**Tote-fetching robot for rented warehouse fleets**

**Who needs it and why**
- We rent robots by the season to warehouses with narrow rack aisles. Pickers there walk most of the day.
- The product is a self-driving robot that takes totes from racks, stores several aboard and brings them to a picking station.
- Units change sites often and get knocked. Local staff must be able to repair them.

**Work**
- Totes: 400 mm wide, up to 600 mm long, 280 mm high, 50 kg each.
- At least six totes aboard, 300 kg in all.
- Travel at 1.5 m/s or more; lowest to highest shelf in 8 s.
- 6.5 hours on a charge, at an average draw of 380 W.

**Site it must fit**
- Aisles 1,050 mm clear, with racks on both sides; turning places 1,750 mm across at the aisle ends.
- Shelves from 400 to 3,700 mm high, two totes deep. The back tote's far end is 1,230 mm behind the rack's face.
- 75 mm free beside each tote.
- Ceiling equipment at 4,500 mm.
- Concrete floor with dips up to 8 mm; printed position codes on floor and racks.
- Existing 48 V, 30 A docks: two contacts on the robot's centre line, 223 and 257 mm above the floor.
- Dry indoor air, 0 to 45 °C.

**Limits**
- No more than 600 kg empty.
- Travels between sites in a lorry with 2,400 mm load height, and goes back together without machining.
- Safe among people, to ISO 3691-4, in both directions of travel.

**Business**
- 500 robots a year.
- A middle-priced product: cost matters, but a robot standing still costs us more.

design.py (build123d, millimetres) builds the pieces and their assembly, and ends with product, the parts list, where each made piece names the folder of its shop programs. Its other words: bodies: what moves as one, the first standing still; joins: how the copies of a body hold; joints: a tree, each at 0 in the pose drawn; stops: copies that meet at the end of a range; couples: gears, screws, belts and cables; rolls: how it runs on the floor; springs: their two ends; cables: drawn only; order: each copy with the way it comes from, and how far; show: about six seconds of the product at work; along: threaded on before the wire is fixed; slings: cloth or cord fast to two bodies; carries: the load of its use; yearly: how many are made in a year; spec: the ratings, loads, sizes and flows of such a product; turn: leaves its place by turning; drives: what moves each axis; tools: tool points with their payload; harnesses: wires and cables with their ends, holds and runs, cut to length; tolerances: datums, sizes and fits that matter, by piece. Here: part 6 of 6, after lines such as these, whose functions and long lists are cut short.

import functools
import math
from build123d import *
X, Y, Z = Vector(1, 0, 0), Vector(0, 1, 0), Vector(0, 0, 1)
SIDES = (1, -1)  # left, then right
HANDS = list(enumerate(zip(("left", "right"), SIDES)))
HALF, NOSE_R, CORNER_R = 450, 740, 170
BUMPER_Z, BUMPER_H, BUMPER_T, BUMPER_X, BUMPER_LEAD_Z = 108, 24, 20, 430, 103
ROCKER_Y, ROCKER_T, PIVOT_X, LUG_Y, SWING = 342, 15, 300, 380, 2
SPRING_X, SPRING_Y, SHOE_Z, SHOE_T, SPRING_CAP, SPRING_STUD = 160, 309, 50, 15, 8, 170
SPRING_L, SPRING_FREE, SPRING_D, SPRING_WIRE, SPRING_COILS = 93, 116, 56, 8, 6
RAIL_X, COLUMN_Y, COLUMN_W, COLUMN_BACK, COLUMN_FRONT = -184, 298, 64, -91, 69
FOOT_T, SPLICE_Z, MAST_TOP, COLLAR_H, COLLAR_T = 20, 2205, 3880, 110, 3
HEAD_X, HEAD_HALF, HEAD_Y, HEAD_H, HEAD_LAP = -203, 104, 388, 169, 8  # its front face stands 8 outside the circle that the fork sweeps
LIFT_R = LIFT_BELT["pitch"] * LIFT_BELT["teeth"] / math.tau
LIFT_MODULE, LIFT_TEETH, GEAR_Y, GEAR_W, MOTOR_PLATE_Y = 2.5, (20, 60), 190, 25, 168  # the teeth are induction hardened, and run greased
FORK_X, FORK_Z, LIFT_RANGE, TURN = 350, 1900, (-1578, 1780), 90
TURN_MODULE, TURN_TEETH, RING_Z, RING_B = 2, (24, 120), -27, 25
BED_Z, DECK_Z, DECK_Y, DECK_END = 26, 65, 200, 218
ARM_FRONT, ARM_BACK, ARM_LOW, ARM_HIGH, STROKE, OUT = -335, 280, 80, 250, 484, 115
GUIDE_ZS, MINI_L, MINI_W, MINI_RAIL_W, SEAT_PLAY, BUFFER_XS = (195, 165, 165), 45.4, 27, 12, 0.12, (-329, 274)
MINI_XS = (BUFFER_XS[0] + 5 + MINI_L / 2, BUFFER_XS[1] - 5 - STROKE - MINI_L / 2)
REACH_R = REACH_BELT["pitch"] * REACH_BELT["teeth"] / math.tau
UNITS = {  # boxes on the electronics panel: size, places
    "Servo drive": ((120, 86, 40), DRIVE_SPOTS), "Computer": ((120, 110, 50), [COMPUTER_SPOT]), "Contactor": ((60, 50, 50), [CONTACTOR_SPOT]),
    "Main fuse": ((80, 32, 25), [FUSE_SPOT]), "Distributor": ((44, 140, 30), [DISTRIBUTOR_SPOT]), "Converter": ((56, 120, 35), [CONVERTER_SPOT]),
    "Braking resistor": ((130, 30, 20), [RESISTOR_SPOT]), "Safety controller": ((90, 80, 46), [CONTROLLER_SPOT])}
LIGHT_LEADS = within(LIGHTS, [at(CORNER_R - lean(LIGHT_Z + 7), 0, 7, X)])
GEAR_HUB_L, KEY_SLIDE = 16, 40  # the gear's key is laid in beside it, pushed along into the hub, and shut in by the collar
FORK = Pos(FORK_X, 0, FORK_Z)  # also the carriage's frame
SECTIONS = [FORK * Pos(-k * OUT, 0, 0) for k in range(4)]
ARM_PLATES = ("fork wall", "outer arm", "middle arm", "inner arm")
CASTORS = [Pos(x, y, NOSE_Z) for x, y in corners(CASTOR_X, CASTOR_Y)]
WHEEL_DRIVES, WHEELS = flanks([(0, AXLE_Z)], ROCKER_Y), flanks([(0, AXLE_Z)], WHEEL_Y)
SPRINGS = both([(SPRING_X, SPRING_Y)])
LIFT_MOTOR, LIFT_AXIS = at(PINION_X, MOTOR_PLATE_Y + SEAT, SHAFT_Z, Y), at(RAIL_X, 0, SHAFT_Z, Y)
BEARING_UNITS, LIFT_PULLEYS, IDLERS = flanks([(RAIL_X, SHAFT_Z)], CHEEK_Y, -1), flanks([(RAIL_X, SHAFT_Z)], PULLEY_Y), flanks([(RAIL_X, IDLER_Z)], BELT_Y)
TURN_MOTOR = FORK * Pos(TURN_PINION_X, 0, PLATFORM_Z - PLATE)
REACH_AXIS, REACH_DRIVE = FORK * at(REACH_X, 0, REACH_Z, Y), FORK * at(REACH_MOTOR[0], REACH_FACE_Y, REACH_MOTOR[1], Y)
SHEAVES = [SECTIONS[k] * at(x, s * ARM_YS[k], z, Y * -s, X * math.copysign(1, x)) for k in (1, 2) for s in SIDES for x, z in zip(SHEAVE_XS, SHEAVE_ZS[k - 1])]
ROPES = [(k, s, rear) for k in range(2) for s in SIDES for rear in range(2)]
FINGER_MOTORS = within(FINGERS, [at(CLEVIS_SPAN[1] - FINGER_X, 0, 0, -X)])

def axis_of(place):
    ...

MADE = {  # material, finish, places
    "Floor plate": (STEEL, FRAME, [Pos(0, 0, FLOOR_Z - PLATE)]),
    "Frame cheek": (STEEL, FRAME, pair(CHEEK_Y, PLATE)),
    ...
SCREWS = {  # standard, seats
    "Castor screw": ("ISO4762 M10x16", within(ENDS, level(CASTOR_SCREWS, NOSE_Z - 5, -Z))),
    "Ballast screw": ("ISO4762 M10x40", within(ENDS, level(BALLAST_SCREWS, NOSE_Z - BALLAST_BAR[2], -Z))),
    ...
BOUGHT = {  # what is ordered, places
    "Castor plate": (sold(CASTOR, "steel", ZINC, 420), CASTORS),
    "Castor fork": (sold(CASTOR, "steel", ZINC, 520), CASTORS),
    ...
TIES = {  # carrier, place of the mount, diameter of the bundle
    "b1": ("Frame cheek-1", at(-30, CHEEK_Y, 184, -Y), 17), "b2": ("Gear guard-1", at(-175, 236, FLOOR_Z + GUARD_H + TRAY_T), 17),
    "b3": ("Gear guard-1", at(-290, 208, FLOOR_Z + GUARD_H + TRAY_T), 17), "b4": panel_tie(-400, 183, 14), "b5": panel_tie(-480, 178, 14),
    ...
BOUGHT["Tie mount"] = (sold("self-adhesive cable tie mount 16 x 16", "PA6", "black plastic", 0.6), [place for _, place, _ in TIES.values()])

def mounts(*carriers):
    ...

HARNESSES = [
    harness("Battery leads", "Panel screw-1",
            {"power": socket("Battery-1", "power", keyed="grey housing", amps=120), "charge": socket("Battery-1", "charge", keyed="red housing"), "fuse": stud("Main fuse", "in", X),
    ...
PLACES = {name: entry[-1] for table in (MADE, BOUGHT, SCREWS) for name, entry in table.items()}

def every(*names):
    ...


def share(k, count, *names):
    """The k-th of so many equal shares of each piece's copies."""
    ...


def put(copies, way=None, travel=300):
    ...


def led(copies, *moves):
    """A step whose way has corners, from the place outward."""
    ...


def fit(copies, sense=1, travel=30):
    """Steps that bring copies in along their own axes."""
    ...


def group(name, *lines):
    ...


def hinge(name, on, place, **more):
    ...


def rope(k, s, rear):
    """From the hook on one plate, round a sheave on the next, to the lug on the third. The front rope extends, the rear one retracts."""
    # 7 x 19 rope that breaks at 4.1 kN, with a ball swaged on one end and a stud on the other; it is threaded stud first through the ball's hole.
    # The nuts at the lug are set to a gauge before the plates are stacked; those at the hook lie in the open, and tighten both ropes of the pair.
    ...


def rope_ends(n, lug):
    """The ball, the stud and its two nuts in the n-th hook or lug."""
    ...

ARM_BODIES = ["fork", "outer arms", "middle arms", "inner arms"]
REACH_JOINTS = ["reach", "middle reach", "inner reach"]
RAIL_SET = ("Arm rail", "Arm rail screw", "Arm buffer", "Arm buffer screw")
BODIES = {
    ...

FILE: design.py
    "outer arms": every("Left outer arm", "Right outer arm", "Reach clamp", "Reach belt plate", "Clamp screw", "Belt plate screw") + share(0, 3, *RAIL_SET)
    + share(1, 3, "Arm block", "Arm block screw") + share(1, 2, "Rope hook", "Hook screw") + share(0, 2, "Sheave hub", "Sheave screw"),
    "middle arms": every("Left middle arm", "Right middle arm") + share(1, 3, *RAIL_SET) + share(2, 3, "Arm block", "Arm block screw")
    + share(0, 2, "Rope lug", "Lug screw") + share(1, 2, "Sheave hub", "Sheave screw"),
    "inner arms": every("Left inner arm", "Right inner arm", "Pusher", "Thread-locked pusher screw", "Finger clevis", "Clevis screw", "Finger bush", "Finger gearmotor",
                        "Finger motor screw", "Angle sensor", "Angle sensor screw")
    + share(2, 3, *RAIL_SET) + share(1, 2, "Rope lug", "Lug screw") + ["Tote-4"],  # the tote slides on the deck, moved by pusher and fingers
    **{f"sheave {k}": [f"Sheave-{k}"] for k in range(1, 9)},
    **{f"{hand} finger": share(k, 2, "Finger", "Finger spindle", "Finger pin", "Sensor magnet", "Finger motor shaft") for k, (hand, _) in HANDS},
}
CHAIN_COPIES = every("Outer energy chain", "Inner energy chain")
for gap in range(3):
    BODIES[ARM_BODIES[gap]] += [CHAIN_COPIES[gap], *share(2 * gap, 6, "Arm chain screw", "Arm chain nut")]
    BODIES[ARM_BODIES[gap + 1]] += share(2 * gap + 1, 6, "Arm chain screw", "Arm chain nut")
for number in range(4):
    for in_lug in range(2):
        BODIES[ARM_BODIES[number // 2 + 2 * in_lug]] += rope_ends(number, in_lug)
for number, (carrier, *_) in enumerate(TIES.values(), 1):
    next((copies for copies in BODIES.values() if carrier in copies), []).append(f"Tie mount-{number}")

HOME = {"reach": -OUT}  # the controller draws the arms in before the fork rises or turns
JOINTS = [
    # A rocker has no drive: it floats between its spring and the floor
    *[hinge(f"{hand} rocker", "base", PLACES["Rocker hub"][k], range=[-SWING, SWING], holds_by="load") for k, (hand, _) in HANDS],
    *[hinge(f"{hand} wheel", f"{hand} rocker", WHEELS[k]) for k, (hand, _) in HANDS],
    *[hinge(f"castor swivel {k}", "base", p) for k, p in enumerate(CASTORS, 1)],
    *[hinge(f"castor wheel {k + 1}", f"castor swivel {k // 2 + 1}", p) for k, p in enumerate(PLACES["Castor wheel"])],
    {"name": "lift", "type": "slide", "on": "base", "moves": "carriage", "at": [RAIL_X, 0, FORK_Z], "axis": [0, 0, 1], "range": list(LIFT_RANGE), "after": HOME},
    hinge("lift shaft", "base", LIFT_AXIS), hinge("lift pinion", "base", LIFT_MOTOR),
    *[hinge(f"{hand} top pulley", "base", IDLERS[k]) for k, (hand, _) in HANDS],
    {**hinge("turn", "carriage", FORK, range=[-TURN, TURN], after=HOME), "moves": "fork"},
    hinge("turn pinion", "carriage", TURN_MOTOR),
    *[{"name": name, "type": "slide", "on": ARM_BODIES[k], "moves": ARM_BODIES[k + 1], "at": list((SECTIONS[k] * Pos(MINI_XS[0], 0, GUIDE_ZS[k])).position),
       "axis": [-1, 0, 0], "range": [-OUT, STROKE - OUT]} for k, name in enumerate(REACH_JOINTS)],
    hinge("reach shaft", "fork", REACH_AXIS), hinge("reach motor", "fork", REACH_DRIVE),
    *[hinge(f"{hand} reach idler", "fork", PLACES["Reach idler"][k]) for k, (hand, _) in HANDS],
    *[hinge(f"sheave {k + 1}", ARM_BODIES[1 + k // 4], p) for k, p in enumerate(SHEAVES)],
    *[hinge(f"{hand} finger", "inner arms", FINGER_MOTORS[k], range=sorted((0, 90 * s))) for k, (hand, s) in HANDS],
]

PADS, PANS = every("Left mast pad", "Right mast pad"), every("Tray", "Bottom tray")
WELDS = [  # MAG fillets, but spot welds between trays, sills and brackets, and TIG stitches behind the tote guides
    *[("Floor plate-1", c) for c in every("Frame cheek", "Bulkhead", "Mast post", "Pivot lug", "Lift motor plate", "Corner plate")],
    *[(a, b) for a in every("Frame cheek") for b in every("Bulkhead")],
    *zip(every("Bulkhead"), every("Nose plate")), *zip(every("Frame cheek"), PADS), *zip(PADS * 2, every("Mast post")),
    *[(f"Nose plate-{k + 1}", c) for k in range(2) for c in share(k, 2, "Corner plate")],
    *zip(every("Rocker plate") * 2, every("Rocker hub", "Spring shoe")), *zip(every("Skirt"), every("Skirt ledge")),
    *[("Head beam-1", c) for c in every("Idler cheek", "Jack post")], *[(f"Tray-{k + 1}", c) for k in range(6) for c in share(k, 6, "Tray bracket")],
    *zip(PANS, every("Tray sill")), *zip(every("Tray bracket"), every("Bracket end plate")),
    *[("Carriage beam-1", c) for c in every("Left carriage cheek", "Right carriage cheek", "Carriage boom", "Carriage platform")],
    *[("Carriage platform-1", c) for c in every("Carriage boom", "Turn stop")], ("Right carriage cheek-1", "Cable bracket-1"), *[("Fork deck-1", c) for c in every("Tote guide")]]
PRESSED = [
    *[(f"{a}-{k + 1}", c) for a, b in (("Rocker hub", "Rocker bush"), ("Top pulley", "Top bearing outer ring"), ("Idler axle", "Top bearing inner ring"),
                                       ("Bearing block", "Reach bearing outer ring"), ("Finger clevis", "Finger bush"), ("Finger", "Finger pin"),
                                       ("Frame cheek", "Bearing dowel"), ("Wheel output flange", "Wheel dowel")) for k in range(2) for c in share(k, 2, b)],
    *[(plate, c) for k, (hand, _) in HANDS for plate in (PADS[k], f"{hand.capitalize()} column foot-1") for c in share(k, 2, "Foot dowel")],
    *[("Reach shaft-1", c) for c in every("Reach bearing inner ring")], *[("Ring gear-1", c) for c in every("Fork dowel")]]
GLUED = [("Head beam-1", "Antenna-1"), *[("Floor plate-1", c) for c in every("Rebound pad")], *zip(every("Skirt", "Battery strap"), every("Bumper", "Strap pad")),
         *zip(["Front cover-1"] * 2 + ["Rear cover-1"] * 2, every("Corner light")), *zip(every("Finger spindle"), every("Sensor magnet")),
         *[(tie[0], f"Tie mount-{k}") for k, tie in enumerate(TIES.values(), 1)]]


def wheel_unit(k, hand, s):
    def own(*names):
        return share(k, 2, *names)

    return [group(f"{hand} rocker", put(own("Rocker plate")), put(own("Rocker hub"), Y * s), put(own("Spring shoe"), Y * -s), *fit(own("Rocker bush"), -1)),
            put(own("Rebound pad"), Z), put(f"@{hand} rocker", Z), put(own("Pivot pin"), Y * -s, 140), *fit(own("Pivot set screw")),
            *[put(own(name), Z) for name in ("Spring stud", "Suspension spring", "Spring post", "Spring nut")],
            led(own("Wheel gearmotor", "Wheel output flange"), Y * (-120 * s), Z * 300), led(own("Wheel reducer screw"), Y * (-260 * s), Z * 300),
            put(own("Wheel dowel"), Y * s), put(own("Wheel centre", "Tyre"), Y * s), *fit(own("Wheel screw"))]


def column_unit(k, hand, s):
    def own(*names):
        return share(k, 2, *names)

    name = hand.capitalize()
    return group(f"{hand} column", put(f"{name} lower column-1"), put(f"{name} column foot-1", -Z), *fit(own("Column screw")), put(own("Splice bar"), Z),
                 put(f"{name} upper column-1", Z), put(own("Lift rail"), Y * -s), *fit(own("Rail screw")),  # the rail lines the two lengths up before the splice is tightened
                 put(own("Splice collar"), Y * s), *fit(own("Splice screw", "Collar screw")), put(own("Column grommet"), Y * s),
                 group(f"{hand} stop", put(own("Stop housing")), *fit([f"Stop legend plate-{k + 3}"]), *fit([f"Stop button-{k + 3}"], travel=60), *fit([f"Panel nut-{k + 5}"], -1, 50)),
                 put(f"@{hand} stop", Y * s), *fit(own("Stop housing screw")))


def top_pulley(k, hand, s):
    outer, inner = (share(2 * k + i, 4, "Top bearing outer ring", "Top bearing inner ring") for i in range(2))
    return [group(f"{hand} top pulley", put(f"Top pulley-{k + 1}"), put(outer, Y * s), put(f"Idler axle-{k + 1}", Y * -s), put(inner, Y * -s)), put(f"@{hand} top pulley", Z)]


def anchor_unit(n, lug):
    name, (ball, stud, *nuts) = ("Rope hook", "Rope lug")[lug], rope_ends(n, lug)
    return group(f"{name.lower()} {n + 1}", put(f"{name}-{n + 1}"), *fit([ball], -1), *fit([stud], -1, 60), *[line for nut in nuts for line in fit([nut])])


def arm_unit(k, hand, s):
    """Built from the inner section outward: each plate is fitted out, laid on the blocks of the one before, and screwed to them."""
    plates, lines = [f"{hand.capitalize()} {name}-1" for name in ARM_PLATES], []
    for i in (3, 2, 1, 0):
        own, last = 2 * i + k, 2 * (i - 1) + k
        work = [put(plates[i]), *fit(mounts(plates[i]))]
        if i > 0:
            work += [put(share(last, 6, "Arm rail"), Y * s), *fit(share(last, 6, "Arm rail screw")), put(share(last, 6, "Arm block"), -X),
                     put(share(last, 6, "Arm buffer"), Y * s), *fit(share(last, 6, "Arm buffer screw"))]
        if i in (1, 2):
            work += [*[put(share(2 * last + end, 8, "Sheave", "Sheave hub"), Y * -s) for end in range(2)], *fit(share(last, 4, "Sheave screw"))]
        if i == 1:
            work += [put(share(k, 2, "Reach clamp"), -Z), *fit(share(k, 2, "Clamp screw")), put(share(k, 2, "Reach belt plate"), -Z), *fit(share(k, 2, "Belt plate screw"))]
        if i > 1:
            work += [anchor_unit(own - 4, lug=1), put(f"@rope lug {own - 3}", Y * s), *fit(share(own - 4, 4, "Lug screw"))]
        if i == 3:
            work += [group(f"{hand} finger", put(f"Finger clevis-{k + 1}"), put(f"Finger bush-{2 * k + 1}", -X), put(f"Finger bush-{2 * k + 2}", X),
                           put(share(k, 2, "Finger gearmotor", "Finger motor shaft"), X), *fit(share(k, 2, "Finger motor screw")), put(f"Finger-{k + 1}", Y * -s),
                           put(f"Finger spindle-{k + 1}", -X), put(f"Finger pin-{k + 1}", Z), put(f"Sensor magnet-{k + 1}", -X), put(f"Angle sensor-{k + 1}", -X),
                           *fit(share(k, 2, "Angle sensor screw"))),
                     put(f"@{hand} finger", -X), *fit(share(k, 2, "Clevis screw"))]
        if i > 0 > s:
            work += [group(f"arm chain {i}", put(CHAIN_COPIES[i - 1]), *fit(share(i - 1, 3, "Arm chain nut"))), put(f"@arm chain {i}", -Y), *fit([f"Arm chain screw-{2 * i}"])]
        lines += [group(f"{hand} plate {i}", *work), put(f"@{hand} plate {i}", Y * s if i < 3 else None)]
        if i < 3:
            lines += fit(share(own, 6, "Arm block screw") + [f"Arm chain screw-{2 * i + 1}"] * (s < 0))
        if i < 2:
            lines += [anchor_unit(own, lug=0), led(f"@rope hook {own + 1}", Z * (24, -24)[i], X * -120, Y * (200 * s)), *fit(share(own, 4, "Hook screw"))]
    return lines


ORDER = [
    group("chassis", put("Floor plate-1"), put(every("Frame cheek", "Pivot lug", "Lift motor plate"), Z), put(every("Bulkhead", "Mast post"), Z),
          put(PADS + every("Nose plate"), Z), put(every("Corner plate"), Z)),
    put("@chassis"),
    *[put(share(k, 4, "Castor plate", "Castor fork", "Castor wheel"), -Z) for k in range(4)], put(every("Castor screw"), -Z),
    put(every("Ballast bar"), -Z), put(every("Ballast screw"), -Z),
    *[line for k, (hand, s) in HANDS for line in wheel_unit(k, hand, s)],
    group("lift motor", put(every("Lift gearmotor", "Lift motor shaft")), *[put(every(name), Y) for name in ("Lift pinion", "Pinion end washer")],
          *fit(every("Pinion end screw", "Lift pinion set screw"))),
    led("@lift motor", Y * -80, Z * 300), led(every("Lift motor screw"), Y * 75, Z * 300),
    *[put(share(k, 2, "Bearing unit housing", "Bearing unit inner ring"), Z) for k in range(2)], *fit(every("Bearing unit screw")),
    led("Lift gear-1", X * 20, Z * 300), put("Gear spacer-1", Z), put("Lift shaft-1", -Y, 800),
    led("Lift key-1", Y * -KEY_SLIDE, X * 20, Z * 300), led("Gear collar-1", Z * -16, X * 45, Z * 300), put("Gear collar cap-1", Z), *fit(every("Gear collar screw")),
    *[led(f"Lift key-{k + 2}", X * 12, Y * (200 * s)) for k, (_, s) in HANDS], *fit(every("Bearing dowel"), -1, 200),
    *fit(every("Lift pulley"), travel=200), *fit(["Lift set screw-1", *every("Bearing set screw")]), led(every("Lift set screw")[1:], X * 95, Z * 300),
    put("Battery stop-1", Z), put(every("Gear guard", "Floor camera", "Battery", "Scanner", "Sounder", "Nose post") + share(0, 2, "Buffer") + ["Limit switch-1"], Z),
    *[line for k in (1, 2) for line in (group(f"strap {k}", put(f"Battery strap-{k}"), put(f"Strap pad-{k}", -Z)), put(f"@strap {k}", Z))],
    *fit(every("Guard screw", "Floor camera screw", "Strap screw", "Scanner screw") + share(0, 2, "Limit switch screw")),
    *fit(mounts(*every("Frame cheek", "Nose plate", "Gear guard"))),
    group("contacts", put("Contact bracket-1"), *fit(["Contact block-1"]), *fit(every("Contact block screw", "Contact spacer")), *fit(every("Contact bar")),
          *fit(every("Cover washer")[6:10]), *fit(every("Contact screw"))),
    put("@contacts", Z), *fit(every("Contact bracket screw")),
    group("electrics", put("Electronics panel-1"), put(every(*UNITS, "Safety board standoff") + mounts("Electronics panel-1"), Z), put("Safety board-1", Z),
          *fit(every("Unit screw", "Safety board screw"))),
    put("@electrics", Z), put(every("Hump post"), Z), *fit(every("Panel screw")),
    group("mast", *[column_unit(k, hand, s) for k, (hand, s) in HANDS], put("@left column"), put(every("Bottom crossbar", "Crossbar"), -Y), put("@right column", -Y),
          *fit(every("Crossbar screw")), put("Junction box-1", X), *fit(every("Junction screw") + mounts("Left lower column-1", "Right lower column-1"))),
    put("@mast", Z), *[led(share(k, 2, "Foot screw", "Waist post"), Z * 60, Y * (200 * s)) for k, (_, s) in HANDS], put(every("Foot dowel"), Z, 60),
    group("carriage", put("Carriage beam-1"), put("Left carriage cheek-1", Y), put("Right carriage cheek-1", -Y), put("Carriage platform-1", X), put(every("Carriage boom"), -Z),
          put("Cable bracket-1", -Y), put(every("Turn stop"), Z), put(every("Block shim"), Y), *[put(share(k, 2, "Lift block"), Y * s) for k, (_, s) in HANDS],
          *fit(every("Float sleeve")), *fit(every("Lift block screw", "Float sleeve screw")), put(every("Turn gearmotor", "Turn motor shaft"), -Z), *fit(every("Turn motor screw")),
          put(["Turn pinion-1", "Bearing spigot-1"], Z), *fit(every("Turn pinion set screw", "Turn buffer", "Carriage grommet")),
          *fit(mounts("Cable bracket-1", "Carriage platform-1"), travel=15)),
    put("@carriage", Z, 2200), put("Lift energy chain-1", -Y), *[led(share(k, 2, "Lift chain screw"), X * (30 * s), Y * -100) for k, s in enumerate(SIDES)],
    group("head", put("Head beam-1"), put(every("Idler cheek"), Z), put(every("Jack post"), Z),
          *[line for k, (hand, s) in HANDS for line in top_pulley(k, hand, s)],
          *fit(every("Jack screw", "Axle nut", "Head post", "Antenna", "Head grommet") + share(1, 2, "Buffer") + ["Limit switch-2"] + mounts("Head beam-1")),
          *fit(share(1, 2, "Limit switch screw"))),
    put("@head", Z), *fit(every("Head screw")),
    {"put": every("Lift belt"), "in_place": "threaded"},
    # The belt's ends are drawn out of the column, clamped in the jaws, and laid back with them
    *[line for k, (hand, s) in HANDS for line in (group(f"{hand} jaws", put(f"Toothed lift jaw-{k + 1}"), put(f"Plain lift jaw-{k + 1}", X), *fit(share(k, 2, "Jaw clamp screw"))),
                                                  led(f"@{hand} jaws", Z * 240, Y * (-100 * s)))],
    *[led(share(k, 2, "Jaw screw"), Y * (-28 * s), Z * -250, X * 400) for k, (_, s) in HANDS],
    group("fork", put("Ring gear-1"), put(every("Fork dowel"), Z), put(every("Turn bearing outer ring", "Turn bearing inner ring"), -Z), *fit(every("Outer ring screw")),
          put("Fork plate-1", Z), *fit(every("Fork plate screw", "Striker")), *fit(every("Striker screw")),
          put(every("Fork camera", "Tote sensor", "Fork board standoff") + mounts("Fork plate-1"), Z), put("Fork board-1", Z),
          *fit(every("Fork camera screw", "Sensor screw", "Fork board screw")),
          group("reach shaft", put("Reach shaft-1"), put("Shaft pulley key-1", X), put("Shaft pulley-1", Y),
                *[put(share(k, 2, "Reach bearing outer ring", "Reach bearing inner ring"), Y * s) for k, (_, s) in HANDS], *fit(every("Bearing block"), travel=80),
                put(every("Reach key"), X), *fit(every("Reach pulley"), travel=80), *fit(every("Reach set screw")[:3])),
          group("reach motor", put("Reach motor mount-1"), put(every("Reach gearmotor", "Reach motor shaft"), -Y), *fit(every("Reach motor screw")),
                put("Motor pulley-1", Y), *fit(["Reach set screw-4"])),
          put("@reach shaft", Z), put("@reach motor", Z), {"put": ["Motor belt-1"], "in_place": "wound"}, *fit(every("Reach drive screw")),
          *[line for k, (hand, s) in HANDS for line in (group(f"{hand} arm", *arm_unit(k, hand, s)), put(f"@{hand} arm", Y * s))], *fit(every("Wall screw")),
          *[put(share(k, 2, "Reach idler", "Reach idler sleeve"), -X) for k in range(2)], *fit(every("Idler screw")), *fit(every("Idler washer")), *fit(every("Idler nut")),
          {"put": every("Reach belt"), "in_place": "wound"}, put("Pusher-1", Z), *fit(every("Thread-locked pusher screw") + mounts("Pusher-1")),
          group("deck", put("Fork deck-1"), put(every("Tote guide"), Z)), led("@deck", Z * 2, X * -1200), *fit(every("Thread-locked deck screw"))),
    led("@fork", Z * 45, X * 900), *fit(every("Inner ring screw")),
    put("Fork cover-1", X, 800), *fit(every("Fork cover washer")), *fit(every("Fork cover screw")), led("Tote-4", Z * 320, X * 900),
    group("front cover", put("Front cover-1"), *fit(["Stop legend plate-1"]), *fit(["Stop button-1"], travel=60), *fit(["Panel nut-1"], -1, 50),
          *[put(f"Corner light-{k + 1}", axis_of(LIGHT_LEADS[k])) for k in (0, 1)]),
    put("@front cover", Z),
    group("rear cover", put("Rear cover-1"), put(mounts("Rear cover-1"), -Z), put(["Stop legend plate-2", "Key legend plate-1"], Z), put(["Stop button-2", "Key switch-1"], Z),
          *fit(["Brake release button-1"]), *fit(every("Panel nut")[1:4], -1, 50),
          *[put(f"Corner light-{k + 1}", axis_of(LIGHT_LEADS[k])) for k in (2, 3)]),
    led("@rear cover", X * -24, Z * 180, X * -900),
    put(["Deck panel-1", "Head cover-1"], Z), put("Mast foot cover-1", Z, 180), put(every("Deck screw"), Z),
    put(every("Cover washer")[:6] + every("Cover washer")[10:], Z, 60), put(every("Cover screw"), Z, 60),
    *[line for k, s in enumerate(SIDES) for line in (group(f"skirt {k + 1}", put(f"Skirt-{k + 1}"), put(f"Skirt ledge-{k + 1}", Z), put(f"Bumper-{k + 1}", X * s, 400)),
                                                     put(f"@skirt {k + 1}", X * s, 450), put(f"Side panel-{k + 1}", Y * s), put(f"Hatch-{k + 1}", Y * s))],
    *fit(every("Skirt screw", "Hatch screw")),
    group("bottom tray", put("Bottom tray-1"), put("Tray sill-7", -Z), put("Tray stop-7", -X), *fit(share(6, 7, "Tray stop screw"))),
    led("@bottom tray", Z * 6, X * -700), *fit(every("Bottom tray screw")),
    *[line for k in range(6) for line in (group(f"tray {k + 1}", put(f"Tray-{k + 1}"), put([f"Tray sill-{k + 1}", *share(k, 6, "Tray bracket")], -Z),
                                                put(share(k, 6, "Bracket end plate"), -Z), put(f"Tray stop-{k + 1}", -X), *fit(share(k, 7, "Tray stop screw"))),
                                          led(f"@tray {k + 1}", Z * 6, X * -700))],
    *fit(every("Tray screw")),
    led(every("Tote")[:3], Z * 42, X * -700),
]

product = {
    "name": "Tote-handling warehouse storage robot",
    "yearly": 500,

    "pieces": {**{name: {"folder": name.lower().replace(" ", "_"), "material": material, "finish": finish} for name, (material, finish, _) in MADE.items()},
               **{name: entry for name, (entry, _) in BOUGHT.items()}, **{name: {"bought": standard} for name, (standard, _) in SCREWS.items()}},
    "tolerances": {"together": [["Finger", "Finger spindle"], *[[f"{hand} column foot", f"{hand} mast pad"] for hand in ("Left", "Right")]]},
    "bodies": BODIES,
    "joins": [*[[a, b, "weld"] for a, b in WELDS], *[[a, b, "press"] for a, b in PRESSED], *[[a, b, "glue"] for a, b in GLUED],
              *[[f"Tote-{k}", f"Tray-{k}", "rests"] for k in (1, 2, 3)], *[[half, "Lift shaft-1", "clamp"] for half in every("Gear collar", "Gear collar cap")]],
    "joints": JOINTS,
    # The turn's buffers stand just outside its range.
    "stops": [{"joint": "lift", "at": LIFT_RANGE[0], "between": ["Left carriage cheek-1", "Buffer-1"]}, {"joint": "lift", "at": LIFT_RANGE[1], "between": ["Left carriage cheek-1", "Buffer-3"]},
              *[{"joint": name, "at": end, "between": [f"Arm buffer-{4 * k + i}", f"Arm block-{4 * k + i}"]}
                for k, name in enumerate(REACH_JOINTS) for i, end in ((1, -OUT), (2, STROKE - OUT))],
              *[{"joint": f"{hand} finger", "at": end, "between": share(k, 2, "Finger", "Finger clevis")} for k, (hand, s) in HANDS for end in (0, 90 * s)],
              *[{"joint": f"{hand} rocker", "at": end, "between": [f"Spring shoe-{k + 1}", f"{other}-{k + 1}"]}
                for k, (hand, _) in HANDS for end, other in ((-SWING, "Rebound pad"), (SWING, "Spring post"))]],
    "couples": [
        {"follows": "lift shaft", "drive": "lift", "ratio": -math.degrees(1 / LIFT_R), "between": ["Lift pulley-1", "Toothed lift jaw-1"], "belt": "Lift belt-1"},
        {"follows": "lift pinion", "drive": "lift shaft", "ratio": -LIFT_TEETH[1] / LIFT_TEETH[0], "between": ["Lift pinion-1", "Lift gear-1"]},
        *[{"follows": f"{hand} top pulley", "drive": "lift shaft", "between": share(k, 2, "Top pulley", "Lift pulley"), "belt": f"Lift belt-{k + 1}"} for k, (hand, _) in HANDS],
        {"follows": "turn pinion", "drive": "turn", "ratio": -TURN_TEETH[1] / TURN_TEETH[0], "between": ["Turn pinion-1", "Ring gear-1"]},
        {"follows": "reach shaft", "drive": "reach", "ratio": -math.degrees(1 / REACH_R), "between": ["Reach pulley-1", "Reach belt plate-1"], "belt": "Reach belt-1"},
        {"follows": "reach motor", "drive": "reach shaft", "between": ["Motor pulley-1", "Shaft pulley-1"], "belt": "Motor belt-1"},
        *[{"follows": f"{hand} reach idler", "drive": "reach shaft", "between": share(k, 2, "Reach idler", "Reach pulley"), "belt": f"Reach belt-{k + 1}"} for k, (hand, _) in HANDS],
        {"follows": "middle reach", "drive": "reach", "ratio": 1, "cable": True},
        {"follows": "inner reach", "drive": "middle reach", "ratio": 1, "cable": True}],
    "springs": [{"copy": f"Suspension spring-{k + 1}", "from": ["base", [*SPRINGS[k], SHOE_Z + SHOE_T + SPRING_L]], "to": [f"{hand} rocker", [*SPRINGS[k], SHOE_Z + SHOE_T]]}
                for k, (hand, _) in HANDS],
    "slings": [["Lift energy chain-1", "base", "carriage"], *[[copy, *ARM_BODIES[k:k + 2]] for k, copy in enumerate(CHAIN_COPIES)]],
    "rolls": {"along": [1, 0, 0], "wheels": [["left wheel", "Tyre-1"], ["right wheel", "Tyre-2"], *[[f"castor wheel {k}", f"Castor wheel-{k}"] for k in range(1, 9)]]},
    "drives": [
        *[{"joint": f"{hand} wheel", "by": share(k, 2, "Wheel gearmotor", "Wheel output flange"), "rated": 36, "peak": 90, "speed": 860, "brake": True} for k, (hand, _) in HANDS],
        {"joint": "lift", "by": every("Lift gearmotor", "Lift motor shaft"), "rated": 1700, "peak": 2400, "speed": 500, "brake": True},
        {"joint": "turn", "by": every("Turn gearmotor", "Turn motor shaft"), "rated": 90, "peak": 180, "speed": 90, "brake": True},
        # Facing the trays, the pull stays within the robot, and the peak current is free at every height to draw a full tote over the sill.
        {"joint": "reach", "by": every("Reach gearmotor", "Reach motor shaft"), "rated": 740, "peak": 1100, "speed": 500, "brake": True},  # a third of the force, at three times the speed, at the fingers
        *[{"joint": f"{hand} finger", "by": share(k, 2, "Finger gearmotor", "Finger motor shaft"), "rated": 1, "peak": 2, "speed": 200} for k, (hand, _) in HANDS]],
    "tools": [{"on": "Fork deck-1", "at": [FORK_X, 0, FORK_Z + DECK_Z], "payload_kg": 50}],
    "carries": [{"on": [copy], "newtons": 490} for copy in ["Fork deck-1", *every("Tray")[1:]]],  # 300 kg in all, as high up as it can stand
    # 48 V, 77 A with every motor at its rating: battery, 80 A fuse, contactor, distributor. From there 30 A to each wheel drive (18 A, 45 A peak) and to the
    #   lift drive (24 A, 33 A peak, with the braking resistor), and 15 A up the right column and through the hanging chain to the turn motor (4.7 A, 9.5 A peak)
    #   and the reach motor (9.5 A, 14 A peak), which work in turn and carry their own drivers, encoders and brake outputs.
    # 24 V, 5.6 A: converter on the fuse's 10 A tap, safety board. From there computer and drive logic; 2 A for safety controller, contactor's coil, scanners,
    #   lights, sounder and limit switches; 3 A, never switched, for the logic of turn and reach motors and for the fork board, which drives both finger motors
    #   and reads the fingers' angle sensors and the tote sensor; and behind the stop relays the brakes of wheels and lift. The button on the rear face frees
    #   the two wheel brakes while it is held, so that the robot can be pushed.
    # Charging: 30 A from the two contact bars to the battery's own fused inlet, which is dead away from the charger. The key switch wakes the battery.
    # CAN joins computer, drives, boards, fork camera and battery, and is terminated on the fork board and in the last drive.
    # The safety controller reads the four stop buttons and both bumpers on two channels with unlike test pulses, both outputs of each scanner, and each wheel's
    #   safety encoder. From the wheels' speeds it chooses the scanners' fields: up to 0.1 m/s, for docking, they end at the bumpers; up to 0.6 m/s they reach
    #   0.45 m at both ends; above that, 2.3 m ahead or astern.
    # Every stop is of category 1 (SS1): RUN falls, and the board sends the drives a quick stop; at standstill, after 2 s, or as soon as the wheels leave their
    #   ramp, the controller drops two force-guided relays. Each opens one safe-torque-off line of all five drives, so that the brakes fall, and the brakes'
    #   supply. A scanner's stop ends by itself 2 s after the field is clear. A button, a bumper or a fault also opens the contactor, and is latched until
    #   the key is turned to reset and let go; the break contacts of both relays and the contactor must have closed before any restart.
    "cables": [rope(*which) for which in ROPES],
    "harnesses": HARNESSES,
    "order": ORDER,
    "show": [{"move": HOME, "seconds": 0.8}, {"move": {"roll": 600, "lift": 1200}, "seconds": 2.4}, {"move": {"turn": -TURN}, "seconds": 1},
             {"move": {"reach": 135}, "seconds": 1.2},
             {"move": {"left finger": 90, "right finger": -90}, "seconds": 0.5}],
    "spec": {"size": [2 * (NOSE_R + BUMPER_T), 2 * (HALF + BUMPER_T), MAST_TOP + HEAD_H], "grams": 560000, "volts": 48, "watts": 380, "run_hours": 6.5, "celsius": [0, 45]},
}
